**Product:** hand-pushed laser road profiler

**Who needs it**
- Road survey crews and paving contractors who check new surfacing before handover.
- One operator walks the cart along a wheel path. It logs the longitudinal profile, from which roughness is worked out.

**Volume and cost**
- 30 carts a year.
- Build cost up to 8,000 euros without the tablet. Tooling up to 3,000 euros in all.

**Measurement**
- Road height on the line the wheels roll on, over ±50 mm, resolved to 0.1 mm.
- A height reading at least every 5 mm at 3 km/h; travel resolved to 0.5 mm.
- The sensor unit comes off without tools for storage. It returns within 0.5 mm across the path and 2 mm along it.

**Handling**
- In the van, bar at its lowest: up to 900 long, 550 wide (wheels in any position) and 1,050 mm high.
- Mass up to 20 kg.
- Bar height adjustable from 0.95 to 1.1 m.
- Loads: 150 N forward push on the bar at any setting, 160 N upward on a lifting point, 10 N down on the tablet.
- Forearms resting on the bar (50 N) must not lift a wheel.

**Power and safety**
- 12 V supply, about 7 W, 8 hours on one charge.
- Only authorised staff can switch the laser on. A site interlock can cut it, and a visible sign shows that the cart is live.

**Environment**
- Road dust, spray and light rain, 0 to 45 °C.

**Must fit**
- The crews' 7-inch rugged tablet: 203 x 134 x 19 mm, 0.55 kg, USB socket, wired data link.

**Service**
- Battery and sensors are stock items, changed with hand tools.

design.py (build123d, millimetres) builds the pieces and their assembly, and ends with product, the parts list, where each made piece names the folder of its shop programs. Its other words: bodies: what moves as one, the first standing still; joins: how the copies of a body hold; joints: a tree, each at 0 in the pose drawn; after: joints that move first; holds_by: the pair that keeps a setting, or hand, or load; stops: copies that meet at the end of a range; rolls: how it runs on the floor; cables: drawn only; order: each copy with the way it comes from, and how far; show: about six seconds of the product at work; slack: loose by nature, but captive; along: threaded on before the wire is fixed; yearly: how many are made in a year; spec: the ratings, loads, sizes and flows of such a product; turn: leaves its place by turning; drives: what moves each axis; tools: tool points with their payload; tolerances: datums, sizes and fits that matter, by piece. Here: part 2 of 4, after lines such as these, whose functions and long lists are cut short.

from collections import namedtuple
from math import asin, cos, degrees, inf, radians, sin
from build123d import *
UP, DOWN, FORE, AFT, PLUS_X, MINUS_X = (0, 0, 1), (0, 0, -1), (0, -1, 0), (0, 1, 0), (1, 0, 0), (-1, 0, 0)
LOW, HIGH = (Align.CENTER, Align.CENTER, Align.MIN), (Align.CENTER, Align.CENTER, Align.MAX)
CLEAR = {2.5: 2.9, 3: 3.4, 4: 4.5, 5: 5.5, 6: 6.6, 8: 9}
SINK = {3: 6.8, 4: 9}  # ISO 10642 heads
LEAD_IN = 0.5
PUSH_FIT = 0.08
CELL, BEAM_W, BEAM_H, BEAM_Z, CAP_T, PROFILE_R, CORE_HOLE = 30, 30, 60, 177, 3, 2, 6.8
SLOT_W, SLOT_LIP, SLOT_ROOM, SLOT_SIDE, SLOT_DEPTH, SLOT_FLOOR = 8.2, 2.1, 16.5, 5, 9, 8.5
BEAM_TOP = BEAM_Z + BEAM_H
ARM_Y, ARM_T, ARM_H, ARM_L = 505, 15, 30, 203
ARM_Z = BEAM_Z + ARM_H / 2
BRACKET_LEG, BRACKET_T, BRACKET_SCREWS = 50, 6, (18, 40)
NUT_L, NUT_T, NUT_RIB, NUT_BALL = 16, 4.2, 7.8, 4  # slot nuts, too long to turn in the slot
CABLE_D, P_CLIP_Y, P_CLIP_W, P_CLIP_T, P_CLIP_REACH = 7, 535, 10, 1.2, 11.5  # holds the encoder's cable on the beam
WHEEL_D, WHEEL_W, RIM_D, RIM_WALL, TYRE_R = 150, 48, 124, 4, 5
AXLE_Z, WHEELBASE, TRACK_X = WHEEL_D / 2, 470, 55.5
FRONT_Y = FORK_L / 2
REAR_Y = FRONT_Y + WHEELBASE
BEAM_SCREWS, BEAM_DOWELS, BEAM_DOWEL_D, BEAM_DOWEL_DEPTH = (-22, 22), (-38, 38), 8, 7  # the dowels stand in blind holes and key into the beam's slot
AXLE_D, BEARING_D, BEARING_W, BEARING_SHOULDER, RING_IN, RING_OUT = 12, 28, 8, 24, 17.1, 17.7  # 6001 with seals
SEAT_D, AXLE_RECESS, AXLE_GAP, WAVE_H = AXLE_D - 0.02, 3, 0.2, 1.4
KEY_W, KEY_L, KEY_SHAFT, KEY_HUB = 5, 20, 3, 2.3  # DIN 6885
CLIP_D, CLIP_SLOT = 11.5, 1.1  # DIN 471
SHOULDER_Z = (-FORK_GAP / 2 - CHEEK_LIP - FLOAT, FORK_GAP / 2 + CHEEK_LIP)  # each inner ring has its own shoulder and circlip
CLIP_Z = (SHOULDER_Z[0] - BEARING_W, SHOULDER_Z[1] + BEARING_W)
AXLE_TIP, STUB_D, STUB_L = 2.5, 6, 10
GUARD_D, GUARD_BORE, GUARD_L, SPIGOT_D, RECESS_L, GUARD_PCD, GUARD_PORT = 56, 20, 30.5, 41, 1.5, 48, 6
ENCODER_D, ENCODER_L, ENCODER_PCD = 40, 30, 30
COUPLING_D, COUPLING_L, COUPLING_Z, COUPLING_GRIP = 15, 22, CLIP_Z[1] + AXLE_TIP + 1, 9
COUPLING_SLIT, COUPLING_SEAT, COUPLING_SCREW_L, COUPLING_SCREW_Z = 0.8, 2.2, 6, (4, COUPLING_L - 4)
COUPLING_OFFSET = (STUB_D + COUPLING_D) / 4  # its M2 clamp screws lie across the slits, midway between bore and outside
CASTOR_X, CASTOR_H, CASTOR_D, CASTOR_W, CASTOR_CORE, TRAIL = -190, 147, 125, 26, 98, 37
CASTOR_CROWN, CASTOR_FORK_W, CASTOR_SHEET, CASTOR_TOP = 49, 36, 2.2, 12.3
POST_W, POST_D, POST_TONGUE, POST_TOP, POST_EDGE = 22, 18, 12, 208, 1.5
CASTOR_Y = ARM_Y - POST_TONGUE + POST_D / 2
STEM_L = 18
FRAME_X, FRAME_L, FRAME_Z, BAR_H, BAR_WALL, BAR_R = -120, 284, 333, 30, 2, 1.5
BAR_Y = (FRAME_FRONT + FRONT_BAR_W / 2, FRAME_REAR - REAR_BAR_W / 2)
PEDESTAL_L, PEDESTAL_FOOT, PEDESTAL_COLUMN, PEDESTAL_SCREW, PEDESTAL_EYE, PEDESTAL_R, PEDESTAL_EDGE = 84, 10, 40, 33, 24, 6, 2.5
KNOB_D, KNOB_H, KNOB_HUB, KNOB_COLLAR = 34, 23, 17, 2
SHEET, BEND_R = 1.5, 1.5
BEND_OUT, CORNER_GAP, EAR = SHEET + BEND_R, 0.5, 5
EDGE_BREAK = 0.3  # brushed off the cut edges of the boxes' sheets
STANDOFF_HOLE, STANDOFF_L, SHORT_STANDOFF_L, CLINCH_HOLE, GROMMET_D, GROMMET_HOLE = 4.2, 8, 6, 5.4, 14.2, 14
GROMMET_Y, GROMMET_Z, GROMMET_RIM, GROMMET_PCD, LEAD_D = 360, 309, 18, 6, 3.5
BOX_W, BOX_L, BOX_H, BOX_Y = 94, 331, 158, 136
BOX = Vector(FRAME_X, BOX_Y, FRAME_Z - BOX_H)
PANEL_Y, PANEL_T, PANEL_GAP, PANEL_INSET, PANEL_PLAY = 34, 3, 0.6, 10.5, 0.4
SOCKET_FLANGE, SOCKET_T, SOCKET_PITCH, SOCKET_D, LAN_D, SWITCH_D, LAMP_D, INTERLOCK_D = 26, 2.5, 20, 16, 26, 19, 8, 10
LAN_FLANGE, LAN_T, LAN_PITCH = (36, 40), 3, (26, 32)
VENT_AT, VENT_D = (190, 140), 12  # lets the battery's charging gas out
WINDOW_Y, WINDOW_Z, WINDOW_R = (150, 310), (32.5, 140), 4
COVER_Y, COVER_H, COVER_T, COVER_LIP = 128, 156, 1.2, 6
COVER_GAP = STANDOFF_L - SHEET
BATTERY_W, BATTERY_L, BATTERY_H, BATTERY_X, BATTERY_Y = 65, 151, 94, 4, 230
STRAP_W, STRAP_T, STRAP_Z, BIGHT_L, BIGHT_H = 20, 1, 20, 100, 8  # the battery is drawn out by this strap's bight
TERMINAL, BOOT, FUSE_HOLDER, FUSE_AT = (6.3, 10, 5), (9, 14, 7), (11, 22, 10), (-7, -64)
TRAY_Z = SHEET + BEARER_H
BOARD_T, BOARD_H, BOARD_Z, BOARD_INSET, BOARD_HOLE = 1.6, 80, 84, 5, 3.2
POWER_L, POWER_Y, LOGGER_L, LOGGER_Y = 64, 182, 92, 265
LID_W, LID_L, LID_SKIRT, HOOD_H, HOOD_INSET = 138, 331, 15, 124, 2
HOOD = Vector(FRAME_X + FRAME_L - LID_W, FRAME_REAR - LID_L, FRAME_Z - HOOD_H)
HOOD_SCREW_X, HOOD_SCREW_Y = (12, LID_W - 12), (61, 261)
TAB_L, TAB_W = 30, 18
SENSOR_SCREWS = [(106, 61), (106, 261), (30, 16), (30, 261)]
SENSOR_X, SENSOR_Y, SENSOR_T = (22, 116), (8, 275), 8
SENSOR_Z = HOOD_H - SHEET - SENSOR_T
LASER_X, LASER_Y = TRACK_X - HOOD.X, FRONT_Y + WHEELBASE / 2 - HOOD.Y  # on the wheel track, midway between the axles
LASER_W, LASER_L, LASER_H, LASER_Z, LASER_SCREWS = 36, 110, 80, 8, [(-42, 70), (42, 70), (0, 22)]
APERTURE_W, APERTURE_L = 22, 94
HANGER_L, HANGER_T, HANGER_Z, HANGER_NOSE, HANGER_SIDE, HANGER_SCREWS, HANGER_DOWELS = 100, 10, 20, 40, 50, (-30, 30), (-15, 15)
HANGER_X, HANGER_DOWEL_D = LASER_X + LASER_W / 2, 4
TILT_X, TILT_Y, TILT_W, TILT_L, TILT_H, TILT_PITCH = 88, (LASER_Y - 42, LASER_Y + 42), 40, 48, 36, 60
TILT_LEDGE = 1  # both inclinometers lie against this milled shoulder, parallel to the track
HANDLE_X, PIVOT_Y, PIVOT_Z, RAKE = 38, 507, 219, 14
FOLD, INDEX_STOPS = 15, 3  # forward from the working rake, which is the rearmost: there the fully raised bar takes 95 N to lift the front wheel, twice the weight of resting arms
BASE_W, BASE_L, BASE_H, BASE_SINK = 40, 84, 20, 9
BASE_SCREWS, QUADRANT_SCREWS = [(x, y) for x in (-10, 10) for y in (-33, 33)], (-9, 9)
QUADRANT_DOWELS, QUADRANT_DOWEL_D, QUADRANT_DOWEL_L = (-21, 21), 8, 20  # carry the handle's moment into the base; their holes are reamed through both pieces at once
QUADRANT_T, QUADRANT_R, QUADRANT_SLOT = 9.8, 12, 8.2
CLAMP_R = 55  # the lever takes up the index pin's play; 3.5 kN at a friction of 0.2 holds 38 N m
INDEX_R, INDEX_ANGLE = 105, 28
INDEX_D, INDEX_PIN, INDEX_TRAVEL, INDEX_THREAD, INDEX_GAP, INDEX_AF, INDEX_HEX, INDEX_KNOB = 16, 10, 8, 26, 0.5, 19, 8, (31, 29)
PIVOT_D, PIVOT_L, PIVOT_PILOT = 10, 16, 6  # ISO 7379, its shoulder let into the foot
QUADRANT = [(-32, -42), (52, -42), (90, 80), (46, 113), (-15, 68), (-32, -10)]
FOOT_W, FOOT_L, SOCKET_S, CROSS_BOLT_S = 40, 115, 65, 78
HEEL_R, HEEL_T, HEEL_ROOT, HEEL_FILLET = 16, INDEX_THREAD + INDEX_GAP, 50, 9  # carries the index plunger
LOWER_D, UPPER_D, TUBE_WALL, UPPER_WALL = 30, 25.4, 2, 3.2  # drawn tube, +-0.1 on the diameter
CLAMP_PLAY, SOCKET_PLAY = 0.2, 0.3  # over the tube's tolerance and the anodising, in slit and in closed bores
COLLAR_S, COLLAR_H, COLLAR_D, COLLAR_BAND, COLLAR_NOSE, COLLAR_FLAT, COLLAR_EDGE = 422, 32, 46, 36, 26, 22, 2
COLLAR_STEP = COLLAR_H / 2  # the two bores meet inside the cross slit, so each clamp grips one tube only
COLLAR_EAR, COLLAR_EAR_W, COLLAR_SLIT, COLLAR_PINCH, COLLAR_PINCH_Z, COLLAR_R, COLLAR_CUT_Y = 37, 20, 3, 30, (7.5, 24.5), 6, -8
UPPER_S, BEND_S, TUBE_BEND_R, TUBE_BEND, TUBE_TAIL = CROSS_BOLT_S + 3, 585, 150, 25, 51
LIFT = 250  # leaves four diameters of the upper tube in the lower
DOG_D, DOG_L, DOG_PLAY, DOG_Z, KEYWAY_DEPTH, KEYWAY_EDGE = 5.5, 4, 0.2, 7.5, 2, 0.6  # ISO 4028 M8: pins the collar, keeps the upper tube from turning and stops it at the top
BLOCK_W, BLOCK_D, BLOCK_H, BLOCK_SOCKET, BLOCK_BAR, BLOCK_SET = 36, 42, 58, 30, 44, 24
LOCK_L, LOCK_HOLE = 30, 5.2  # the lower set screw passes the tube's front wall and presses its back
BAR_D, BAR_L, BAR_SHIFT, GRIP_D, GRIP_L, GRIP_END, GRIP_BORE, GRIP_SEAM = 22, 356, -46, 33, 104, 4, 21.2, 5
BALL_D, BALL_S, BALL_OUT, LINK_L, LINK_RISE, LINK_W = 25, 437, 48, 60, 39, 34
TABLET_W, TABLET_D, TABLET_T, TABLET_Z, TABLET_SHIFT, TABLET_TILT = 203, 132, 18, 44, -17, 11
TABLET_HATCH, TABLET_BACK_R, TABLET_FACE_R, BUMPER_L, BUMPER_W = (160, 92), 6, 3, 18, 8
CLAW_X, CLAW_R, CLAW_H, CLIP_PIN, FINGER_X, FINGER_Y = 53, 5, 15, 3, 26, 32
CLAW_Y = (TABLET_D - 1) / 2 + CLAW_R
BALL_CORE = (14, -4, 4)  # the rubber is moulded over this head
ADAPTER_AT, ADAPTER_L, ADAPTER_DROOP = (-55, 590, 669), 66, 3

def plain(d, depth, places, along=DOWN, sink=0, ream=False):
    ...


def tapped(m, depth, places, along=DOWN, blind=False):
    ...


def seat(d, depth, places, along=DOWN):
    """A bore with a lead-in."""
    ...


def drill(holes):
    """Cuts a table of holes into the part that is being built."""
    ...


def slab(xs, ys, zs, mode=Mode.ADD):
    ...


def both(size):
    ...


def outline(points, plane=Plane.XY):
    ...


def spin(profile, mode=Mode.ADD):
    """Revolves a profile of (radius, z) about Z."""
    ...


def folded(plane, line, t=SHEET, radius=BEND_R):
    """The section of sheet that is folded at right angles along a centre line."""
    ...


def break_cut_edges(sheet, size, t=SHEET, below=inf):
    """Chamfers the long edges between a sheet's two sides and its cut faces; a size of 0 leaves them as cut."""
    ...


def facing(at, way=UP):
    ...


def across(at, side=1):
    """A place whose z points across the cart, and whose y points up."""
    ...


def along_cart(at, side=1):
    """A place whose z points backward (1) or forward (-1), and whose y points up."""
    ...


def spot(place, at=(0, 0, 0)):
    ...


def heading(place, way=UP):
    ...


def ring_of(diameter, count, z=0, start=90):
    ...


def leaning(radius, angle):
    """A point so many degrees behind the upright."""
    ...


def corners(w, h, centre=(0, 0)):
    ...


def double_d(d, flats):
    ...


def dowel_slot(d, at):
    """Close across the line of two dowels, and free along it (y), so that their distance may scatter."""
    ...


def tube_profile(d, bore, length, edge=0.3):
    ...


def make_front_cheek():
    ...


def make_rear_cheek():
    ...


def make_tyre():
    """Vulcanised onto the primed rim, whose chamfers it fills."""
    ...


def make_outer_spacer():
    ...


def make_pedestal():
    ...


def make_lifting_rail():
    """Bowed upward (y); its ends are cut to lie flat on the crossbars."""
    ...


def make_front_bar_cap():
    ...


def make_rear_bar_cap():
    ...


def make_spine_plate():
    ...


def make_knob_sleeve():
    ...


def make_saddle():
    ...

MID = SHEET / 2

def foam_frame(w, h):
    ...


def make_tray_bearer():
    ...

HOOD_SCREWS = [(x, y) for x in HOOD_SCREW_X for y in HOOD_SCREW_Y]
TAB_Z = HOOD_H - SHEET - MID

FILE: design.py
def make_laser_lid(edge=EDGE_BREAK):
    top, hem = HOOD_H - MID, HOOD_H - LID_SKIRT
    with BuildPart() as lid:
        extrude(folded(Plane.XZ.offset(-BEND_OUT), [(MID, hem), (MID, top), (LID_W - MID, top), (LID_W - MID, hem)]), amount=LID_L - 2 * BEND_OUT, dir=AFT)
        extrude(folded(Plane.YZ.offset(BEND_OUT), [(MID, hem), (MID, top), (LID_L - MID, top), (LID_L - MID, hem)]), amount=LID_W - 2 * BEND_OUT, dir=PLUS_X)
        for x in (0, LID_W - SHEET):  # the side skirts run on to close the corners
            slab((x, x + SHEET), (0, LID_L), (hem, HOOD_H - EAR))
        for y in (0, LID_L - SHEET):
            slab((SHEET + CORNER_GAP, LID_W - SHEET - CORNER_GAP), (y, y + SHEET), (hem, HOOD_H - EAR))
        drill(plain(CLEAR[4], SHEET, [(x, y, HOOD_H) for x, y in HOOD_SCREWS + SENSOR_SCREWS]))
        break_cut_edges(lid, edge)
    return lid.part


def hood_tabs(wall, reach, screw_x):
    for y in HOOD_SCREW_Y:
        extrude(folded(Plane.XZ.offset(-y), [(wall, TAB_Z - 10), (wall, TAB_Z), (reach, TAB_Z)]), amount=TAB_L / 2, both=True)
    drill(plain(CLINCH_HOLE, SHEET, [(screw_x, y, TAB_Z + MID) for y in HOOD_SCREW_Y]))


def make_hood_outer(edge=EDGE_BREAK):
    """Outer wall, front and back."""
    x, y = LID_W - HOOD_INSET - MID, HOOD_INSET + MID
    with BuildPart() as hood:
        extrude(folded(Plane.XY, [(HOOD_INSET, y), (x, y), (x, LID_L - y), (HOOD_INSET, LID_L - y)]), amount=HOOD_H - SHEET - BEND_OUT, dir=UP)
        hood_tabs(x, LID_W - HOOD_INSET - TAB_W, HOOD_SCREW_X[1])
        break_cut_edges(hood, edge, below=HOOD_H - LID_SKIRT)
    return hood.part


def make_hood_inner(edge=EDGE_BREAK):
    """Inner wall and the floor with the laser's opening. The grommet's notch is open upward, so the hood drops off without the leads."""
    x, end = HOOD_INSET + MID, HOOD_INSET + SHEET
    with BuildPart() as hood:
        extrude(folded(Plane.XZ.offset(-end), [(x, 10), (x, MID), (LID_W - HOOD_INSET - SHEET, MID)]), amount=LID_L - 2 * end, dir=AFT)
        fillet(hood.edges().filter_by(Axis.Z).group_by(Axis.X)[-1], BEND_R)  # the floor fits into the outer half's bends
        slab((HOOD_INSET, HOOD_INSET + SHEET), (HOOD_INSET + SHEET, LID_L - HOOD_INSET - SHEET), (BEND_OUT, HOOD_H - SHEET - BEND_OUT))
        hood_tabs(x, HOOD_INSET + TAB_W, HOOD_SCREW_X[0])
        with BuildSketch():
            with Locations((LASER_X, LASER_Y)):
                RectangleRounded(APERTURE_W, APERTURE_L, WINDOW_R)
        extrude(amount=SHEET, mode=Mode.SUBTRACT)
        with BuildSketch(Plane.YZ.offset(HOOD_INSET)):
            with Locations((GROMMET_Y - HOOD.Y, HOOD_H)):
                SlotCenterToCenter(2 * (FRAME_Z - GROMMET_Z), GROMMET_HOLE, rotation=90)
        extrude(amount=SHEET, mode=Mode.SUBTRACT)
        break_cut_edges(hood, edge, below=HOOD_H - LID_SKIRT)
    return hood.part


def make_laser_collar():
    return foam_frame(APERTURE_W, APERTURE_L)


TILT_SCREWS = [(TILT_X, y + dy) for y in TILT_Y for dy in both(TILT_PITCH)]
SENSOR_HOLES = tapped(4, SENSOR_T, [(x, y, SENSOR_T) for x, y in SENSOR_SCREWS + TILT_SCREWS])
SENSOR_HOLES += plain(CLEAR[4], SENSOR_T, [(HANGER_X + HANGER_T / 2, LASER_Y + y, SENSOR_T) for y in HANGER_SCREWS], sink=SINK[4])
SENSOR_HOLES += plain(HANGER_DOWEL_D, SENSOR_T, [(HANGER_X + HANGER_T / 2, LASER_Y + HANGER_DOWELS[0], SENSOR_T)], ream=True)
SENSOR_SLOT = (HANGER_X + HANGER_T / 2, LASER_Y + HANGER_DOWELS[1], 0)


def make_sensor_plate():
    with BuildPart() as plate:
        slab(SENSOR_X, SENSOR_Y, (0, SENSOR_T))
        fillet(plate.edges().filter_by(Axis.Z), 4)
        slab((TILT_X - TILT_W / 2, SENSOR_X[1]), SENSOR_Y, (0, TILT_LEDGE), Mode.SUBTRACT)
        drill(SENSOR_HOLES)
        extrude(dowel_slot(HANGER_DOWEL_D, SENSOR_SLOT), amount=SENSOR_T, mode=Mode.SUBTRACT)
    return plate.part


HANGER_FACE_HOLES = tapped(4, HANGER_T, [(y, LASER_Z + z, HANGER_T) for y, z in LASER_SCREWS])
HANGER_EDGE_HOLES = tapped(4, 10, [(x, SENSOR_Z, HANGER_T / 2) for x in HANGER_SCREWS], FORE, blind=True) + plain(HANGER_DOWEL_D, 12, [(x, SENSOR_Z, HANGER_T / 2) for x in HANGER_DOWELS], FORE, ream=True)


def make_laser_hanger():
    half = [(HANGER_NOSE / 2, HANGER_Z), (HANGER_L / 2, SENSOR_Z - HANGER_SIDE), (HANGER_L / 2, SENSOR_Z)]
    with BuildPart() as hanger:
        with BuildSketch():
            Polygon(*half, *[(-x, y) for x, y in half[::-1]], align=None)
        extrude(amount=HANGER_T)
        drill(HANGER_FACE_HOLES + HANGER_EDGE_HOLES)
    return hanger.part


# ---------------------------------------------------------------- handle

BASE_HOLES = plain(CLEAR[6], BASE_H, [(x, y, BASE_H) for x, y in BASE_SCREWS])
BASE_COUNTERBORES = plain(11, BASE_SINK, [(x, y, BASE_H) for x, y in BASE_SCREWS])
BASE_SIDE_HOLES = tapped(8, 18, [(BASE_W / 2, y, BASE_H / 2) for y in QUADRANT_SCREWS], MINUS_X, blind=True)
BASE_DOWEL_HOLES = plain(QUADRANT_DOWEL_D, QUADRANT_DOWEL_L - QUADRANT_T + 2, [(BASE_W / 2, y, BASE_H / 2) for y in QUADRANT_DOWELS], MINUS_X, ream=True)


def make_handle_base():
    with BuildPart() as base:
        Box(BASE_W, BASE_L, BASE_H, align=LOW)
        drill(BASE_HOLES + BASE_COUNTERBORES + BASE_SIDE_HOLES + BASE_DOWEL_HOLES)
    return base.part


def on_base(ys):
    return [(REAR_Y - PIVOT_Y + y, BEAM_Z + BASE_H / 2 - PIVOT_Z, QUADRANT_T) for y in ys]


INDEX_HOLES = plain(INDEX_PIN + 0.1, QUADRANT_T, [(*leaning(INDEX_R, RAKE + INDEX_ANGLE - FOLD * k / (INDEX_STOPS - 1)), 0) for k in range(INDEX_STOPS)], UP, INDEX_PIN + 2 * LEAD_IN)
QUADRANT_HOLES = plain(CLEAR[8], QUADRANT_T, on_base(QUADRANT_SCREWS)) + plain(PIVOT_D, QUADRANT_T, [(0, 0, QUADRANT_T)], ream=True) + INDEX_HOLES
QUADRANT_DOWEL_HOLES = plain(QUADRANT_DOWEL_D, QUADRANT_T, on_base(QUADRANT_DOWELS), ream=True)


def make_handle_quadrant():
    with BuildPart() as quadrant:
        with BuildSketch() as side:
            Polygon(*QUADRANT, align=None)
            fillet(side.vertices().sort_by(Axis.Y)[2:], QUADRANT_R)
            with BuildLine(mode=Mode.PRIVATE):
                swing = CenterArc((0, 0), CLAMP_R, 90 - RAKE, FOLD)
            SlotArc(swing, QUADRANT_SLOT, mode=Mode.SUBTRACT)
        extrude(amount=QUADRANT_T)
        drill(QUADRANT_HOLES + QUADRANT_DOWEL_HOLES)
    return quadrant.part


FOOT_HOLES = tapped(8, PIVOT_PILOT + 16, [(FOOT_W / 2, 0, 0)], MINUS_X, blind=True) + tapped(8, 17, [(FOOT_W / 2, 0, CLAMP_R)], MINUS_X, blind=True)
HEEL_AT, CROSS_BOLT_L, CROSS_BOLT_CLEAR = leaning(INDEX_R, INDEX_ANGLE), 50, FOOT_W / 2 + LOWER_D / 2 + 2
HEEL_HOLE = tapped(INDEX_D, HEEL_T, [(FOOT_W / 2, *HEEL_AT)], MINUS_X)
FOOT_CROSS_HOLE = plain(CLEAR[6], CROSS_BOLT_CLEAR, [(0, -FOOT_W / 2, CROSS_BOLT_S)], AFT)
FOOT_CROSS_THREAD = tapped(6, CROSS_BOLT_L - CROSS_BOLT_CLEAR + 2, [(0, CROSS_BOLT_CLEAR - FOOT_W / 2, CROSS_BOLT_S)], AFT, blind=True)


def foot_side():
    y, z = HEEL_AT
    with BuildSketch(Plane.YZ) as side:
        Rectangle(FOOT_W, FOOT_L, align=(Align.CENTER, Align.MIN))
        Circle(FOOT_W / 2)
        Polygon((FOOT_W / 2, HEEL_ROOT), (y + HEEL_R, z - HEEL_R - 8), (y + HEEL_R, z + HEEL_R), (FOOT_W / 2, FOOT_L), align=None)
        fillet(side.vertices().group_by(Axis.X)[-1], HEEL_R - 4)
        fillet(side.vertices().sort_by_distance((FOOT_W / 2, HEEL_ROOT, 0))[0], HEEL_FILLET)
    return side.sketch


def make_handle_foot():
    with BuildPart() as foot:
        extrude(foot_side(), amount=FOOT_W / 2, both=True)
        slab((-FOOT_W / 2, FOOT_W / 2 - HEEL_T), (FOOT_W / 2, HEEL_AT[0] + HEEL_R), (0, FOOT_L), Mode.SUBTRACT)
        drill(seat(LOWER_D + SOCKET_PLAY, FOOT_L - SOCKET_S, [(0, 0, FOOT_L)]) + plain(PIVOT_D, PIVOT_PILOT, [(FOOT_W / 2, 0, 0)], MINUS_X))
        drill(FOOT_HOLES + HEEL_HOLE + FOOT_CROSS_HOLE + FOOT_CROSS_THREAD)
    return foot.part


LOWER_L = COLLAR_S + COLLAR_STEP - SOCKET_S
LOWER_HOLES = plain(CLEAR[6], LOWER_D, [(0, -LOWER_D / 2, CROSS_BOLT_S - SOCKET_S)], AFT)
LOWER_HOLES += plain(DOG_D + 0.1, 2 * TUBE_WALL, [(LOWER_D / 2, 0, COLLAR_S + DOG_Z - SOCKET_S)], MINUS_X)


def make_lower_tube():
    with BuildPart() as tube:
        with BuildSketch():
            Circle(LOWER_D / 2)
            Circle(LOWER_D / 2 - TUBE_WALL, mode=Mode.SUBTRACT)
        extrude(amount=LOWER_L)
        drill(LOWER_HOLES)
    return tube.part


BLOCK_ON_TUBE = Pos(0, TUBE_BEND_R, BEND_S - UPPER_S) * Rot(-TUBE_BEND, 0, 0) * Pos(0, -TUBE_BEND_R, TUBE_TAIL - BLOCK_SOCKET)
UPPER_HOLES = plain(LOCK_HOLE, 2 * UPPER_WALL, [tuple(spot(BLOCK_ON_TUBE, (0, -UPPER_D / 2, BLOCK_SET)))], tuple(heading(BLOCK_ON_TUBE, AFT)))
KEYWAY_W, DOG_ON_TUBE = DOG_D + DOG_PLAY, COLLAR_S + DOG_Z - UPPER_S
KEYWAY_Z = (DOG_ON_TUBE - LIFT + DOG_PLAY / 2, DOG_ON_TUBE + 2)  # middles of its ends; with the handle down it lies inside the lower tube


def make_upper_tube():
    with BuildPart() as tube:
        with BuildLine(Plane.YZ) as path:
            stem = Line((0, 0), (0, BEND_S - UPPER_S))
            bend = JernArc(stem @ 1, stem % 1, TUBE_BEND_R, -TUBE_BEND)
            Line(bend @ 1, bend @ 1 + (bend % 1) * TUBE_TAIL)
        with BuildSketch():
            Circle(UPPER_D / 2)
            Circle(UPPER_D / 2 - UPPER_WALL, mode=Mode.SUBTRACT)
        sweep(path=path.line)
        for depth, taper in ((KEYWAY_DEPTH, 0), (KEYWAY_EDGE, -45)):  # the keyway and its broken edge
            with BuildSketch(Plane.YZ.offset(UPPER_D / 2 - depth)):
                with Locations((0, sum(KEYWAY_Z) / 2)):
                    SlotCenterToCenter(KEYWAY_Z[1] - KEYWAY_Z[0], KEYWAY_W, rotation=90)
            extrude(amount=KEYWAY_DEPTH, taper=taper, mode=Mode.SUBTRACT)
        drill(UPPER_HOLES)
    return tube.part


COLLAR_HOLES = tapped(6, COLLAR_NOSE - UPPER_D / 2 + 1, [(0, -COLLAR_NOSE, BALL_S - COLLAR_S)], AFT)
COLLAR_HOLES += tapped(8, (COLLAR_D - LOWER_D) / 2 + 1, [(COLLAR_D / 2, 0, DOG_Z)], MINUS_X)
COLLAR_HOLES += plain(CLEAR[6], COLLAR_EAR_W / 2, [(COLLAR_EAR_W / 2, COLLAR_PINCH, z) for z in COLLAR_PINCH_Z], MINUS_X)
COLLAR_HOLES += tapped(6, COLLAR_EAR_W / 2, [(-COLLAR_EAR_W / 2, COLLAR_PINCH, z) for z in COLLAR_PINCH_Z], PLUS_X)


def collar_plan(d):
    with BuildSketch() as plan:
        Circle(d / 2)
        Rectangle(COLLAR_FLAT, COLLAR_NOSE, align=(Align.CENTER, Align.MAX))
        Rectangle(COLLAR_EAR_W, COLLAR_EAR, align=(Align.CENTER, Align.MIN))
        fillet(plan.vertices().filter_by(lambda v: abs(Vector(v).length - d / 2) < 0.01 and abs(v.Y) > 1), COLLAR_R)
    return plan.sketch


def make_handle_collar():
    """The upper band is thin, so that a tenth of the knob's force closes its play."""
    with BuildPart() as collar:
        extrude(collar_plan(COLLAR_D), amount=COLLAR_STEP)
        extrude(collar_plan(COLLAR_BAND), amount=COLLAR_H)
        ends = collar.faces().filter_by(Plane.XY).sort_by(Axis.Z)
        fillet([edge for end in (ends[0], ends[-1]) for edge in end.outer_wire().edges()], COLLAR_EDGE)
        drill(seat(UPPER_D + CLAMP_PLAY, COLLAR_H, [(0, 0, COLLAR_H)]) + seat(LOWER_D + CLAMP_PLAY, COLLAR_STEP, [(0, 0, 0)], UP) + COLLAR_HOLES)
        slab(both(COLLAR_SLIT), (0, COLLAR_EAR), (0, COLLAR_H), Mode.SUBTRACT)
        slab(both(COLLAR_D), (COLLAR_CUT_Y, COLLAR_EAR), (COLLAR_STEP - COLLAR_SLIT / 2, COLLAR_STEP + COLLAR_SLIT / 2), Mode.SUBTRACT)  # each half closes by itself
    return collar.part


BLOCK_SET_HOLES = [hole for z, d in ((BLOCK_BAR, BAR_D), (BLOCK_SET, UPPER_D)) for hole in tapped(5, (BLOCK_D - d) / 2 + 1, [(0, -BLOCK_D / 2, z)], AFT)]


def make_t_block():
    with BuildPart() as block:
        Box(BLOCK_W, BLOCK_D, BLOCK_H, align=LOW)
        for side in (1, -1):
            drill(seat(BAR_D + SOCKET_PLAY, BLOCK_W / 2, [(side * BLOCK_W / 2, 0, BLOCK_BAR)], (-side, 0, 0)))
        drill(seat(UPPER_D + SOCKET_PLAY, BLOCK_SOCKET, [(0, 0, 0)], UP) + BLOCK_SET_HOLES)
    return block.part


def make_handlebar():
    with BuildPart() as bar:
        Cylinder(BAR_D / 2, BAR_L)
        Hole(BAR_D / 2 - TUBE_WALL)
    return bar.part


# ---------------------------------------------------------------- standard parts


def make_screw(kind, d, length):
    """ISO 4762 cap, ISO 7380 button, ISO 7045 pan, ISO 10642 countersunk or ISO 4026 set screw."""
    r, tip = d / 2, 0.1 * d
    dk, k = {"cap": ({2: 3.8, 3: 5.5, 4: 7, 5: 8.5, 6: 10, 8: 13}.get(d), d), "button": ({3: 5.7, 4: 7.6, 5: 9.5, 6: 10.5}.get(d), 0.55 * d),
             "pan": ({2.5: 5, 3: 5.6, 4: 8}.get(d), {2.5: 2.1, 3: 2.4, 4: 3.1}.get(d)), "sunk": (2.24 * d, 0), "set": (d, 0)}[kind]
    with BuildPart() as screw:
        spin([(0, -length), (r - tip, -length), (r, tip - length), *([(r, r - dk / 2), (dk / 2, 0)] if kind == "sunk" else [(r, 0)]), (0, 0)])
        if kind == "cap":
            Cylinder(dk / 2, k, align=LOW)
            chamfer(screw.edges().sort_by(Axis.Z)[-1], tip)
        elif k:
            with BuildSketch(Plane.XZ):
                with BuildLine():
                    rim = Polyline((0.25 * dk, k), (0, k), (0, 0), (dk / 2, 0), (dk / 2, k * (0.15 if kind == "button" else 0.42)))
                    RadiusArc(rim @ 0, rim @ 1, 0.6 * dk)
                make_face()
            revolve(axis=Axis.Z)
        with BuildSketch(Plane.XY.offset(k)):
            if kind == "pan":
                Rectangle(0.45 * dk, 0.12 * dk)
                Rectangle(0.12 * dk, 0.45 * dk)
            else:
                RegularPolygon(d * {"cap": 0.4, "set": 0.25}.get(kind, 0.31), 6, major_radius=False)
        extrude(amount=-0.45 * d, mode=Mode.SUBTRACT)
    return screw.part


def make_ring(d, bore, h):
    with BuildPart() as ring:
        Cylinder(d / 2, h, align=LOW)
        Hole(bore / 2)
    return ring.part


def make_nut(d, af, h):
    with BuildPart() as nut:
        with BuildSketch():
            RegularPolygon(af / 2, 6, major_radius=False)
            Circle(d / 2, mode=Mode.SUBTRACT)
        extrude(amount=h)
    return nut.part


def make_round(*steps, bore=()):
    """A round body of (diameter, from, to) steps, less a bore of the same form."""
    with BuildPart() as body:
        for group, mode in ((steps, Mode.ADD), (bore, Mode.SUBTRACT)):
            for d, z0, z1 in group:
                with Locations((0, 0, z0)):
                    Cylinder(d / 2, z1 - z0, align=LOW, mode=mode)
    return body.part


def make_dowel(d, length):
    with BuildPart() as dowel:
        spin(tube_profile(d, 0, length, 0.1 * d))
    return dowel.part


def make_slot_nut(thread):
    """Slide-in nut for a 30 profile; its shoulders lie on z = 0 and the slot runs along x. The sprung ball keeps it where it is put."""
    with BuildPart() as nut:
        extrude(outline([(-8, 0), (-8, -2.4), (-6.2, -NUT_T), (6.2, -NUT_T), (8, -2.4), (8, 0)], Plane.YZ), amount=NUT_L / 2, both=True)
        Box(NUT_L, NUT_RIB, 1.6, align=LOW)
        with Locations((5.5, 0, SLOT_LIP - SLOT_DEPTH + NUT_BALL / 2)):
            Sphere(NUT_BALL / 2)
        Hole(thread / 2)
    return nut.part


def make_cable_clip():
    """A nylon P-clip; it lies on z = 0, the cable runs along y and the screw stands at +x."""
    r, bend, end = (CABLE_D + P_CLIP_T) / 2, 1 + P_CLIP_T / 2, P_CLIP_REACH + P_CLIP_W / 2
    loop, leg = r + P_CLIP_T / 2, 1.5 * P_CLIP_T + 0.2
    fall = asin((loop - leg - bend) / (r + bend))
    knee = (r + bend) * cos(fall)
    with BuildPart() as clip:
        with BuildLine(Plane.XZ) as path:
            Line((end, P_CLIP_T / 2), (0, P_CLIP_T / 2))
            CenterArc((0, loop), r, -90, -270 - degrees(fall))
            CenterArc((knee, leg + bend), bend, 180 - degrees(fall), 90 + degrees(fall))
            Line((knee, leg), (end, leg))
        with BuildSketch(Plane((end, 0, P_CLIP_T / 2), x_dir=AFT, z_dir=MINUS_X)):
            Rectangle(P_CLIP_W, P_CLIP_T)
        sweep(path=path.line)
        drill(plain(4.4, 3 * P_CLIP_T, [(P_CLIP_REACH, 0, 0)], UP))
        fillet(clip.edges().filter_by(Axis.Z).group_by(Axis.X)[-1], 0.4 * P_CLIP_W)
    return clip.part


def make_key_screw():
    """ISO 4028 M8 x 12; the shoulder of its dog point lies on z = 0."""
    with BuildPart() as screw:
        add(make_round((8, 0, 12 - DOG_L), (DOG_D, -DOG_L, 0)))
        with BuildSketch(Plane.XY.offset(12 - DOG_L)):
            RegularPolygon(2, 6, major_radius=False)
        extrude(amount=-3, mode=Mode.SUBTRACT)
    return screw.part


def make_index_plunger():
    with BuildPart() as body:
        Cylinder(INDEX_D / 2, INDEX_THREAD, align=HIGH)
        chamfer(body.edges().group_by(Axis.Z)[0], 0.9)
        with BuildSketch():
            RegularPolygon(INDEX_AF / 2, 6, major_radius=False)
        extrude(amount=INDEX_HEX)
        Hole(INDEX_PIN / 2 + 0.03)
    return body.part


def make_index_pin():
    low, r, h = INDEX_HEX + 0.3, INDEX_KNOB[0] / 2, INDEX_KNOB[1]
    with BuildPart() as pin:
        add(make_round((INDEX_PIN, -INDEX_THREAD - INDEX_TRAVEL, low)))
        chamfer(pin.edges().group_by(Axis.Z)[0], 0.8)
        with BuildSketch(Plane.XZ):
            with BuildLine():
                neck = Spline((0.62 * r, low), (0.94 * r, low + 0.55 * h), tangents=((-0.1, 1), (1, 0.9)))
                rim = ThreePointArc(neck @ 1, (r, low + 0.65 * h), (0.93 * r, low + 0.76 * h))
                crown = Spline(rim @ 1, (0, low + h), tangents=((-0.6, 0.5), (-1, 0)))
                Polyline(crown @ 1, (0, low), neck @ 0)
            make_face()
        revolve(axis=Axis.Z)
    return pin.part


def make_beam_cap():
    with BuildPart() as cap:
        with BuildSketch():
            RectangleRounded(BEAM_W, BEAM_H, PROFILE_R)
        extrude(amount=CAP_T)
        fillet(cap.edges().group_by(Axis.Z)[-1], 1)
        with GridLocations(0, CELL, 1, 2):
            Cylinder((CORE_HOLE + PUSH_FIT) / 2, 8, align=HIGH)
    return cap.part


def make_arm_cap():
    with BuildPart() as cap:
        with BuildSketch():
            RectangleRounded(ARM_H, ARM_T, 1, align=(Align.CENTER, Align.MAX))
        extrude(amount=CAP_T)
        slab(both(SLOT_ROOM + PUSH_FIT), (-SLOT_SIDE, -SLOT_LIP), (-3, 0))
    return cap.part

def make_grommet():
    with BuildPart() as grommet:
        with Locations((0, 0, 1), (0, 0, -SHEET - 1)):
            Cylinder(GROMMET_RIM / 2, 2)
        fillet(grommet.edges(), 0.8)
        Cylinder(GROMMET_D / 2, SHEET, align=HIGH)
        with Locations(*ring_of(GROMMET_PCD, 3)):
            Hole(LEAD_D / 2)
    return grommet.part


def make_wave_washer():
    def crest(r):
        return Edge.make_spline([(r * cos(a), r * sin(a), (WAVE_H - 0.3) / 2 * (1 + cos(3 * a))) for a in map(radians, range(0, 360, 10))], periodic=True)

    with BuildPart() as washer:
        extrude(Face.make_surface_from_curves(crest(11.5), crest(13.8)), amount=0.3, dir=UP)
    return washer.part


def make_key():
    with BuildPart() as key:
        with BuildSketch():
            SlotOverall(KEY_L, KEY_W)
        extrude(amount=KEY_W)
    return key.part


def make_circlip():
    with BuildPart() as clip:
        with BuildSketch():
            with Locations((0, 0.4)):
                Circle(7.2)
            with Locations((0, -6)):
                RectangleRounded(10, 4.8, 1.5)
            Circle(CLIP_D / 2, mode=Mode.SUBTRACT)
            Rectangle(3.3, 10, align=(Align.CENTER, Align.MAX), mode=Mode.SUBTRACT)
            with Locations((-3.3, -6.8), (3.3, -6.8)):
                Circle(0.85, mode=Mode.SUBTRACT)
        extrude(amount=1)
    return clip.part


def make_pivot_screw():
    with BuildPart() as screw:
        add(make_round((8, -13, -2.8), (6.25, -2.8, 0), (PIVOT_D - 0.03, 0, PIVOT_L), (16, PIVOT_L, PIVOT_L + 7)))
        with BuildSketch(Plane.XY.offset(PIVOT_L + 7)):
            RegularPolygon(2.5, 6, major_radius=False)
        extrude(amount=-4.2, mode=Mode.SUBTRACT)
    return screw.part


def make_knob(d, h, hub, thread):
    with BuildPart() as knob:
        with BuildSketch(Plane.XY.offset(h / 2)) as star:
            Circle(d / 2)
            with PolarLocations(0.72 * d, 6):
                Circle(0.29 * d, mode=Mode.SUBTRACT)
            fillet(star.vertices(), 0.06 * d)
        extrude(amount=h / 2)
        with Locations((0, 0, h - 1.3 * d)):
            Sphere(1.3 * d, rotation=(90, 0, 0), mode=Mode.INTERSECT)
        with Locations((0, 0, KNOB_COLLAR)):
            Cone(0.45 * hub, hub / 2, h / 2 - KNOB_COLLAR, align=LOW)
        Cylinder(thread / 2 + 0.5, h / 2, align=LOW, mode=Mode.SUBTRACT)
    return knob.part


def make_knob_stud(h, thread, length):
    return make_round((thread, -length, 0), (1.75 * thread, 0, KNOB_COLLAR), (thread + 1, KNOB_COLLAR, h / 2))


def make_lever(size):
    low, high = 0.7 * size.top, size.tip - 0.18 * size.hub
    with BuildPart() as lever:
        for way, w, t in ((0, 0.62, 0.5), (0.3, 0.56, 0.38), (0.65, 0.52, 0.36), (1, 0.5, 0.36)):
            with BuildSketch(Plane((way * size.length, 0, low + way * (high - low)), x_dir=(0, 1, 0), z_dir=(1, 0, 0))):
                Ellipse(w * size.hub / 2, t * size.hub / 2)
        loft()
        fillet(lever.edges().group_by(Axis.X)[-1], 0.1 * size.hub)
        with Locations((0, 0, size.seat)):
            Cone(size.hub / 2, 0.44 * size.hub, size.top - size.seat, align=LOW)
        Hole(size.hub / 4)
    return lever.part


def make_lever_stud(size):
    with BuildPart() as stud:
        add(make_round((size.thread, -size.stud, 0), (size.collar, 0, size.seat), (size.hub / 2, size.seat, size.top)))
        with BuildSketch(Plane.XY.offset(size.top)):
            RegularPolygon(1.25, 6, major_radius=False)
        extrude(amount=-2, mode=Mode.SUBTRACT)
    return stud.part


CASTOR_AXLE = (0, -TRAIL, CASTOR_D / 2 - CASTOR_H)


def make_castor_head():
    with BuildPart() as head:
        add(make_round((10, 0, STEM_L), (36, -9, -6.5), (12, -16, -4), (17, -16.5, -CASTOR_TOP - CASTOR_SHEET - 0.2)))
        with BuildSketch():
            RegularPolygon(9.5, 6, major_radius=False)
        extrude(amount=-3)
        spin([(0, -3), (12, -3), (19, -4.5), (21, -6), (21, -7), (0, -7)])  # upper race cover
        with Locations((0, 0, -9.5)):
            Torus(20, 1)  # rolled rim of the lower race
        spin([(0, -8.5), (20, -8.5), (20, -10.5), (18, -CASTOR_TOP + 0.2), (0, -CASTOR_TOP + 0.2)])
    return head.part


def make_castor_fork():
    _, y, z = CASTOR_AXLE
    with BuildPart() as fork:
        with BuildSketch(Plane.XY.offset(-CASTOR_TOP)):
            Circle(CASTOR_CROWN / 2)
            Rectangle(CASTOR_FORK_W, TRAIL + 9, align=(Align.CENTER, Align.MAX))
        extrude(amount=z - 10 + CASTOR_TOP)
        fillet(fork.edges().group_by(Axis.Z)[-1], CASTOR_SHEET + 0.8)  # the pressed crown
        with BuildSketch(Plane.XY.offset(-CASTOR_TOP - CASTOR_SHEET)):
            Circle(CASTOR_CROWN / 2 - CASTOR_SHEET)
            Rectangle(CASTOR_FORK_W - 2 * CASTOR_SHEET, 2 * TRAIL, align=(Align.CENTER, Align.MAX))
        extrude(amount=-CASTOR_H, mode=Mode.SUBTRACT)
        with BuildSketch(Plane.YZ) as side:
            Polygon((26, -CASTOR_TOP), (-30, -CASTOR_TOP), (y - 2, -20), (y - 9, z - 9), (y + 8, z - 9), (5, -72), (26, -50), align=None)
            fillet(side.vertices().group_by(Axis.Y)[0], 7)
        extrude(amount=CASTOR_CROWN, both=True, mode=Mode.INTERSECT)
        extrude(outline([(-28, -14), (-42, -15), (-52, -15), (-54, -20), (-52, -20), (-50.5, -17), (-42, -17), (-28, -16)], Plane.YZ), amount=14, both=True)
        with Locations(across(CASTOR_AXLE)):
            Cylinder(4, CASTOR_FORK_W)
            with Locations((0, 0, CASTOR_FORK_W / 2 + 1.5), (0, 0, -CASTOR_FORK_W / 2 - 1.5)):
                Cylinder(6.5, 3)
        Cylinder(6.1, 2 * (CASTOR_TOP + CASTOR_SHEET), mode=Mode.SUBTRACT)
    return fork.part


def make_castor_core():
    r, w = CASTOR_CORE / 2, CASTOR_W / 2
    half = [(r, w - 1), (r - 4, w - 1), (r - 5, w - 2.5), (r - 7, w - 0.5), (12, w + 2), (4.1, w + 2.4)]
    with BuildPart() as core:
        spin(half + [(x, -z) for x, z in half[::-1]])
    return core.part


def make_castor_tyre():
    with BuildPart() as tyre:
        Cylinder(CASTOR_D / 2, CASTOR_W)
        fillet(tyre.edges().filter_by(GeomType.CIRCLE), 3)
        Hole(CASTOR_CORE / 2)
    return tyre.part


COUPLING_SCREWS = [(COUPLING_SEAT, COUPLING_OFFSET, z) for z in COUPLING_SCREW_Z]


def make_coupling():
    """Two slit clamp hubs and the flexing part between them; both screws face the same way."""
    hubs = ((0, COUPLING_GRIP), (COUPLING_L - COUPLING_GRIP, COUPLING_L))
    with BuildPart() as coupling:
        add(make_round((12, 0, COUPLING_L), *((COUPLING_D, *hub) for hub in hubs), bore=[(STUB_D, 0, COUPLING_L)]))
        for hub in hubs:
            slab(both(COUPLING_SLIT), (0, COUPLING_D / 2), hub, Mode.SUBTRACT)
        drill(plain(4.2, COUPLING_D / 2, COUPLING_SCREWS, PLUS_X) + plain(2.2, COUPLING_SEAT, COUPLING_SCREWS, MINUS_X) + plain(2, COUPLING_D, COUPLING_SCREWS, MINUS_X))
    return coupling.part


def make_encoder():
    with BuildPart() as encoder:
        add(make_round((GUARD_BORE - 0.02, -5, 0), (ENCODER_D, 0, ENCODER_L), bore=[(STUB_D + 0.1, -5, 12)]))
        with Locations(facing((0, ENCODER_D / 2 - 2, ENCODER_L - 8), AFT)):
            Cylinder(5, 10, align=LOW)  # cable outlet
        drill(plain(3, 7, ring_of(ENCODER_PCD, 3), UP))
    return encoder.part


def make_laser_head():
    with BuildPart() as head:
        Box(LASER_W, LASER_L, LASER_H, align=LOW)
        fillet(head.edges().filter_by(Axis.X).group_by(Axis.Z)[-1], 6)
        for y, length in ((0, 12), (-28, 26)):  # emitter and receiver windows
            slab(both(16), (y - length / 2, y + length / 2), (0, 2), Mode.SUBTRACT)
        with Locations(facing((0, LASER_L / 2, 55), AFT)):
            Cylinder(6, 12, align=LOW)  # M12 socket with its plug
        drill(plain(CLEAR[4], LASER_W, [(LASER_W / 2, y, z) for y, z in LASER_SCREWS], MINUS_X))
    return head.part


def make_inclinometer():
    with BuildPart() as sensor:
        Box(TILT_W, TILT_PITCH + 12, 4, align=HIGH)
        Box(TILT_W, TILT_L, TILT_H, align=HIGH)
        fillet(sensor.edges().filter_by(Axis.Z), 3)
        with Locations((0, 12, -TILT_H)):
            Cylinder(5, 8, align=HIGH)  # keyed socket with its plug
        drill(plain(CLEAR[4], 4, [(0, y, 0) for y in both(TILT_PITCH)]))
    return sensor.part


TERMINALS = [(x, -BATTERY_L / 2 + 12) for x in both(44)]


def make_battery():
    with BuildPart() as battery:
        Box(BATTERY_W, BATTERY_L, BATTERY_H, align=LOW)
        fillet(battery.edges(), 2)
        with Locations(*((x, y, BATTERY_H) for x, y in TERMINALS)):
            Box(*TERMINAL, align=LOW)  # blade terminals
    return battery.part


def make_terminal_boot():
    with BuildPart() as boot:
        Box(*BOOT, align=LOW)
        fillet(boot.edges().group_by(Axis.Z)[-1], 1)
        Box(TERMINAL[0] - PUSH_FIT, *TERMINAL[1:], align=LOW, mode=Mode.SUBTRACT)
    return boot.part


def make_battery_strap():
    with BuildPart() as strap:
        with BuildSketch():
            RectangleRounded(BATTERY_W + 2 * STRAP_T, BATTERY_L + 2 * STRAP_T, 2 + STRAP_T)
            with Locations((-BATTERY_W / 2 - STRAP_T, 0)):
                Ellipse(BIGHT_H, BIGHT_L / 2)
                Ellipse(BIGHT_H - STRAP_T, BIGHT_L / 2 - 6 * STRAP_T, mode=Mode.SUBTRACT)
            RectangleRounded(BATTERY_W, BATTERY_L, 2, mode=Mode.SUBTRACT)
        extrude(amount=STRAP_W)
    return strap.part


def make_socket():
    with BuildPart() as socket:
        with BuildSketch():
            RectangleRounded(SOCKET_FLANGE, SOCKET_FLANGE, 2)
            with GridLocations(SOCKET_PITCH, SOCKET_PITCH, 2, 2):
                Circle(CLEAR[2.5] / 2, mode=Mode.SUBTRACT)
        extrude(amount=SOCKET_T)
        add(make_round((SOCKET_D, -14, 0), (18, 0, 14), bore=[(13, 5, 14)]))
    return socket.part


def make_lan_socket():
    with BuildPart() as socket:
        with BuildSketch():
            RectangleRounded(*LAN_FLANGE, 6)
            with GridLocations(*LAN_PITCH, 2, 2):
                Circle(CLEAR[2.5] / 2, mode=Mode.SUBTRACT)
        extrude(amount=LAN_T)
        add(make_round((LAN_D, -18, 0), (28, 0, 16), bore=[(20, 6, 16)]))
    return socket.part


def make_fitting(d, flats, depth, *steps, bore=()):
    """A panel fitting whose threaded neck has two flats."""
    with BuildPart() as fitting:
        extrude(double_d(d, flats), amount=-depth)
        add(make_round(*steps, bore=bore))
    return fitting.part


def make_plug(steps, bore, flutes):
    """A screwed cable plug with a fluted coupling ring."""
    d, z0, z1 = steps[0]
    with BuildPart() as plug:
        add(make_round(*steps, bore=[bore]))
        fillet(plug.edges().filter_by(GeomType.CIRCLE).filter_by(lambda e: e.center().Z > z1 + 1), 0.7)
        with Locations((0, 0, z0)), PolarLocations(d / 2 + 0.8, flutes):
            Cylinder(1.5, z1 - z0, align=LOW, mode=Mode.SUBTRACT)
    return plug.part


def make_lan_plug():
    with BuildPart() as plug:
        add(make_plug([(37, 6, 26), (30, 26, 42), (20, 42, 50), (24, 50, 62), (15, 62, 66)], (28, 6, 16), 16))
        slab(both(16), (8, 18), (36, 49))  # latch
    return plug.part


def make_cap(d, bore, z0, z1, depth):
    with BuildPart() as cap:
        add(make_round((d, z0, z1), bore=[(bore, z0, z0 + depth)]))
        fillet(cap.edges().group_by(Axis.Z)[-1], 1)
        with Locations((0, 0, z1)):
            Cone(2.5, 1.5, 2, align=LOW)  # the chain's rivet
    return cap.part


def make_switch_key():
    with BuildPart() as key:
        add(make_round((11.8, 0.2, 8)))
        with BuildSketch(Plane.XZ):
            with Locations((0, 10)):
                Rectangle(8, 6)
            with Locations((0, 22)):
                RectangleRounded(21, 20, 3)
            with Locations((0, 27)):
                Circle(2, mode=Mode.SUBTRACT)
        extrude(amount=1.5, both=True)
    return key.part


def make_lamp_lens():
    with BuildPart() as lens:
        Cylinder(4.25, 5, align=LOW)
        fillet(lens.edges().sort_by(Axis.Z)[-1], 3)
    return lens.part


def make_grip():
    with BuildPart() as grip:
        Cylinder(GRIP_D / 2, GRIP_L, align=HIGH)
        fillet(grip.edges().filter_by(GeomType.CIRCLE), 3)
        with Locations((0, 0, -GRIP_SEAM), (0, 0, GRIP_SEAM - GRIP_L)):
            Torus(GRIP_D / 2, 0.6, mode=Mode.SUBTRACT)  # seams of the end cap and the inner ring
        with Locations((0, 0, -GRIP_END)):
            Cylinder(GRIP_BORE / 2, GRIP_L, align=HIGH, mode=Mode.SUBTRACT)
    return grip.part


def make_ball():
    with BuildPart() as ball:
        Sphere(BALL_D / 2)
        add(make_round(BALL_CORE, (9, 0, BALL_D)), mode=Mode.SUBTRACT)
    return ball.part


def make_link_half():
    """One of the two shells of the mount's arm: z runs from the lower ball to the upper."""
    with BuildPart() as half:
        with BuildSketch(Plane.YZ.offset(1.5)) as side:
            with Locations((0, LINK_L / 2)):
                RectangleRounded(33, LINK_L + 26, 13)
            with Locations((-43, LINK_L / 2), (43, LINK_L / 2)):
                Circle(30, mode=Mode.SUBTRACT)  # waist
            fillet(side.vertices().filter_by(lambda v: abs(v.Y - LINK_L / 2) < 20), 20)
        extrude(amount=LINK_W / 2 - 1.5)
        fillet(half.edges().group_by(Axis.X)[-1], 7)
        for z, way in ((0, -1), (LINK_L, 1)):
            slab((0, 6), both(34), (z - way * 8, z + way * 15), Mode.SUBTRACT)  # room for the ball's neck
            with Locations((0, 0, z)):
                Sphere(BALL_D / 2 - 0.2, mode=Mode.SUBTRACT)  # squeezes the rubber ball
        drill(plain(6.4, LINK_W / 2, [(0, 0, LINK_L / 2)], PLUS_X))
    return half.part


def make_wing_knob():
    with BuildPart() as knob:
        with BuildSketch(Plane.XZ) as wing:
            Polygon((-8, 5), (8, 5), (22, 12), (22, 24), (-22, 24), (-22, 12), align=None)
            fillet(wing.vertices(), 4)
        extrude(amount=6, both=True)
        Cylinder(8.5, 22, align=LOW)
        Cylinder(3, 16, align=LOW, mode=Mode.SUBTRACT)
    return knob.part


def make_cradle():
    """Spring hub and ball neck; the origin is the ball's middle."""
    with BuildPart() as cradle:
        with Locations((0, 0, TABLET_Z - 2)):
            Box(46, 44, 20, align=HIGH)
        fillet(cradle.edges().filter_by(Axis.Z), 8)
        fillet(cradle.edges().group_by(Axis.Z)[0], 4)
        add(make_round(BALL_CORE, (9, 2, TABLET_Z - 20), (6, TABLET_Z - 20, TABLET_Z - 1), (8, TABLET_Z - 1, TABLET_Z - 0.2)))  # the neck runs on as the arms' rivet
    return cradle.part


def make_tablet_clip():
    """The cradle's crossed arms with their four jaws."""
    with BuildPart() as clip:
        with BuildSketch(Plane.XY.offset(-2)):
            with BuildLine(mode=Mode.PRIVATE):
                arms = [Line((0, 0), end) for end in corners(2 * FINGER_X, 2 * FINGER_Y)]
                arms += [Line(a, b) for a, b in zip(corners(2 * FINGER_X, 2 * FINGER_Y), corners(2 * CLAW_X, 2 * CLAW_Y))]
            for arm in arms:
                SlotArc(arm, 7)
        extrude(amount=2)
        with Locations(*corners(2 * CLAW_X, 2 * CLAW_Y)):
            Cone(3.4, CLAW_R, CLAW_H / 2, align=LOW)
        with Locations(*((x, y, CLAW_H) for x, y in corners(2 * CLAW_X, 2 * CLAW_Y))):
            Cylinder(CLAW_R, CLAW_H / 2, align=HIGH)
            Cylinder(CLIP_PIN / 2, 8, align=LOW)
        with Locations(*corners(2 * FINGER_X, 2 * FINGER_Y)):
            Cylinder(CLIP_PIN / 2, 22, align=HIGH)
        add(make_round((6, -2, -1), (8, -1, 0)), mode=Mode.SUBTRACT)
    return clip.part


def make_jaw_tip():
    with BuildPart() as tip:
        spin([(0, 8), (0.48 * CLIP_PIN, 8), (0.48 * CLIP_PIN, 0), (CLAW_R, 0), (7.5, 10), (6.5, 11.4), (0, 12)])
    return tip.part


def make_finger_post():
    with BuildPart() as post:
        spin([(0, 20), (0.48 * CLIP_PIN, 20), (0.48 * CLIP_PIN, 0), (3.8, 0), (5.2, 15), (8, 27), (7, 28.5), (0, 29)])
    return post.part


def tablet_shell(w, d, h, r):
    with BuildPart() as shell:
        add(make_block(w, d, h, r))
        fillet(shell.edges().group_by(Axis.Z)[0], TABLET_BACK_R)
        fillet(shell.edges().group_by(Axis.Z)[-1], TABLET_FACE_R)
    return shell.part


def make_tablet():
    with BuildPart() as tablet:
        add(tablet_shell(TABLET_W, TABLET_D + 2, TABLET_T + 1, 10))
        slab(both(TABLET_W - 2 * BUMPER_L), both(2 * TABLET_D), (0, TABLET_T + 1), Mode.SUBTRACT)  # this leaves a bumper round each end
        slab(both(TABLET_W - 2 * BUMPER_W), both(TABLET_D - 2 * BUMPER_W), (0, TABLET_T + 1), Mode.SUBTRACT)
        slab((-TABLET_W / 2, 0), (0, 20), (0, 13), Mode.SUBTRACT)  # bay of the socket
        add(tablet_shell(TABLET_W - 3, TABLET_D - 1, TABLET_T, 8))
        with Locations(*(facing((x, 0.5 - TABLET_D / 2, 10), FORE) for x in (-76, -66, -56))):
            Cylinder(2, 1, align=LOW)  # buttons
        slab(both(154), both(90), (TABLET_T - 1, TABLET_T), Mode.SUBTRACT)
        slab((-TABLET_W / 2, 10 - TABLET_W / 2), (4, 16), (4.5, 9.5), Mode.SUBTRACT)  # USB socket
        slab((-TABLET_W / 2 - 9, TABLET_BACK_R - TABLET_W / 2), (2, 18), (1, 2.5))  # its flap, open
        drill(plain(5, 8, [(-TABLET_W / 2, 10 - TABLET_D / 2, 11)], PLUS_X))  # headphone jack
        with BuildSketch():  # seam of the battery hatch
            RectangleRounded(*TABLET_HATCH, 4)
            RectangleRounded(TABLET_HATCH[0] - 2, TABLET_HATCH[1] - 2, 3, mode=Mode.SUBTRACT)
        extrude(amount=0.6, mode=Mode.SUBTRACT)
    return tablet.part


def make_block(w, d, h, r):
    with BuildPart() as block:
        Box(w, d, h, align=LOW)
        fillet(block.edges().filter_by(Axis.Z), r)
    return block.part


def make_lead_plug(w, h, length, tongue):
    """A moulded plug whose tongue lies below z = 0."""
    with BuildPart() as plug:
        Box(w, h, length, align=LOW)
        fillet(plug.edges().filter_by(Axis.Z), 2)
        Box(*tongue, align=HIGH)
        with Locations((0, 0, length)):
            Cone(h / 2 - 0.5, 3, 9, align=LOW)
    return plug.part


def make_usb_plug():
    length = 22
    with BuildPart() as plug:
        add(make_lead_plug(16, 8, length, (12, 5 + PUSH_FIT, 8.5)))
        for z in (2, 4.5, 7):  # ribs of the strain relief
            with Locations((0, 0, length + z)):
                add(make_ring(8, 4.6, 1), mode=Mode.SUBTRACT)
    return plug.part


def make_adapter():
    with BuildPart() as adapter:
        Box(ADAPTER_L, 17, 22)
        fillet(adapter.edges().filter_by(Axis.X), 2.5)
        with Locations(facing((-ADAPTER_L / 2, 0, 0), MINUS_X)):
            Cone(3.5, 2.5, 6, align=LOW)
        slab((ADAPTER_L / 2 - 12, ADAPTER_L / 2), both(8), both(11.6), Mode.SUBTRACT)  # RJ45 socket
    return adapter.part


SLEEVE_ROWS = [((0, 0, 18), 5), ((1, 0, 26), 6), ((4.5, -2, 40), 6.5), ((7, -4, 50), 5.5)]


def make_red_sleeve():
    """Grips the plug's boot and bends with the cable; it is drawn from the plug's origin."""
    with BuildPart() as sleeve:
        for at, r in SLEEVE_ROWS:
            with BuildSketch(Plane(at)):
                Circle(r)
        loft()
        for at, _ in SLEEVE_ROWS:
            with BuildSketch(Plane(at)):
                Circle(2.8)
        loft(mode=Mode.SUBTRACT)
        add(make_lan_lead_plug(), mode=Mode.SUBTRACT)
    return sleeve.part


def make_lan_lead_plug():
    return make_lead_plug(14, 12, 14, (11.6, 8 + PUSH_FIT, 12))


# ---------------------------------------------------------------- places

FRONT_WHEEL, REAR_WHEEL = across((TRACK_X, FRONT_Y, AXLE_Z)), across((TRACK_X, REAR_Y, AXLE_Z), -1)
CABLE_CLIP = Location(Plane((-BEAM_W / 2, P_CLIP_Y, ARM_Z), x_dir=AFT, z_dir=MINUS_X))
FLIP = Rot(0, 180, 0)
ARM = Location(Plane((-BEAM_W / 2, ARM_Y, ARM_Z), x_dir=DOWN, z_dir=MINUS_X))
CASTOR = Pos(CASTOR_X, CASTOR_Y, CASTOR_H)
CASTOR_WHEEL = CASTOR * across(CASTOR_AXLE)
LEVER = along_cart((CASTOR_X, ARM_Y - POST_TONGUE - 1.6, ARM_Z), -1) * Rot(Z=86)
IN_BOX, IN_HOOD = Pos(BOX), Pos(HOOD)
COVER_X = -COVER_GAP - COVER_T
BATTERY = IN_BOX * Pos(BATTERY_X + BATTERY_W / 2, BATTERY_Y, TRAY_Z + SHEET)
BOOTS = [BATTERY * Pos(x, y, BATTERY_H) for x, y in TERMINALS]
FUSE = BATTERY * Pos(*FUSE_AT, BATTERY_H)
VENT = IN_BOX * across((BOX_W, *VENT_AT))
BOARD_X = BOX_W - SHORT_STANDOFF_L
POWER_BOARD, LOGGER_BOARD = (IN_BOX * across((BOARD_X, y, BOARD_Z), -1) for y in (POWER_Y, LOGGER_Y))
LASER = IN_HOOD * Pos(LASER_X, LASER_Y, LASER_Z)
INCLINOMETERS = [IN_HOOD * Pos(TILT_X, y, SENSOR_Z + TILT_LEDGE) * Rot(Z=turn) for y, turn in zip(TILT_Y, (0, 180))]
HANDLE = Pos(HANDLE_X, PIVOT_Y, PIVOT_Z) * Rot(-RAKE, 0, 0)
QUADRANT_AT = across((HANDLE_X + FOOT_W / 2, PIVOT_Y, PIVOT_Z))
RAKE_CLAMP = HANDLE * across((FOOT_W / 2 + QUADRANT_T + 1.6, 0, CLAMP_R))
INDEX = HANDLE * across((FOOT_W / 2 - HEEL_T, *HEEL_AT), -1)
PINCH = [HANDLE * across((COLLAR_EAR_W / 2, COLLAR_PINCH, COLLAR_S + z)) for z in COLLAR_PINCH_Z]
BLOCK = HANDLE * Pos(0, 0, UPPER_S) * BLOCK_ON_TUBE
HANDLEBAR = BLOCK * across((BAR_SHIFT, 0, BLOCK_BAR))
LOWER_BALL = HANDLE * along_cart((0, -BALL_OUT, BALL_S))
LINK = Pos(LOWER_BALL.position) * Rot(90 - LINK_RISE, 0, 0)
CRADLE = Pos((LINK * Pos(0, 0, LINK_L)).position) * Rot(-TABLET_TILT, 0, 0)
TABLET = CRADLE * Pos(TABLET_SHIFT, 0, TABLET_Z)
USB_PLUG = TABLET * across((1.5 - TABLET_W / 2, 10, 7), -1)
ADAPTER = Pos(ADAPTER_AT) * Rot(0, ADAPTER_DROOP, 0)
LAN_LEAD_PLUG = ADAPTER * across((ADAPTER_L / 2, 0, 0)) * Rot(Z=90)
DUST_CAP = facing((-88, 154, 92), (-0.45, -0.35, 0.8))


def on_panel(at, out=0):
    return IN_BOX * along_cart((at[0], PANEL_Y - out, at[1]), -1)


def in_slot(at, out, run):
    """A slot nut under the face at this point; the slot runs along run."""
    return Location(Plane(Vector(at) - Vector(out) * SLOT_LIP, x_dir=run, z_dir=out))


FORK_BOLTS = [(0, y + dy, BEAM_Z) for y in (FRONT_Y, REAR_Y) for dy in BEAM_SCREWS]
PEDESTAL_BOLTS = [(0, y + s * PEDESTAL_SCREW, BEAM_TOP) for y in BAR_Y for s in (-1, 1)]
BRACKET_BOLTS = [((-BEAM_W / 2, ARM_Y - s, ARM_Z), MINUS_X, AFT) for s in BRACKET_SCREWS] + [((-BEAM_W / 2 - s, ARM_Y, ARM_Z), FORE, PLUS_X) for s in BRACKET_SCREWS]
BAR_ENDS = ((FRAME_X, 1), (FRAME_X + FRAME_L, -1))
REAR_NUT = -PANEL_T - 3

if __name__ == "__main__":
    beam_cap, slot_nut, tyre, spacer, circlip, boot = make_beam_cap(), make_slot_nut(6), make_tyre(), make_outer_spacer(), make_circlip(), make_terminal_boot()
    front_cheek, rear_cheek, pedestal, saddle, sleeve = make_front_cheek(), make_rear_cheek(), make_pedestal(), make_saddle(), make_knob_sleeve()
    front_cap, rear_cap, rail, spine_plate, bearer = make_front_bar_cap(), make_rear_bar_cap(), make_lifting_rail(), make_spine_plate(), make_tray_bearer()
    inner_ring, outer_ring = make_ring(RING_IN, AXLE_D, BEARING_W), make_ring(BEARING_D, RING_OUT, BEARING_W)
    front_bearings = [FRONT_WHEEL * Pos(0, 0, z) for z in (-WHEEL_W / 2, WHEEL_W / 2 - BEARING_W)]
    rear_bearings = [REAR_WHEEL * Pos(0, 0, z) for z in (CLIP_Z[0], SHOULDER_Z[1])]
    cap_m8x25, cap_m6x16, cap_m6x20, cap_m3x30, cap_m3x40, cap_m4x45, cap_m4x10 = (make_screw("cap", *size) for size in ((8, 25), (6, 16), (6, 20), (3, 30), (3, 40), (4, 45), (4, 10)))
    button_m4x20, button_m5x10, button_m6x16, button_m6x12, button_m4x8 = (make_screw("button", *size) for size in ((4, 20), (5, 10), (6, 16), (6, 12), (4, 8)))
    pan_m25x5, pan_m25x6, pan_m3x6, pan_m3x8, pan_m4x6 = (make_screw("pan", *size) for size in ((2.5, 5), (2.5, 6), (3, 6), (3, 8), (4, 6)))
    sunk_m4x20, sunk_m4x16, sunk_m3x6 = make_screw("sunk", 4, 20), make_screw("sunk", 4, 16), make_screw("sunk", 3, 6)
    dowel_8, dowel_4 = make_dowel(BEAM_DOWEL_D, 12), make_dowel(HANGER_DOWEL_D, 16)
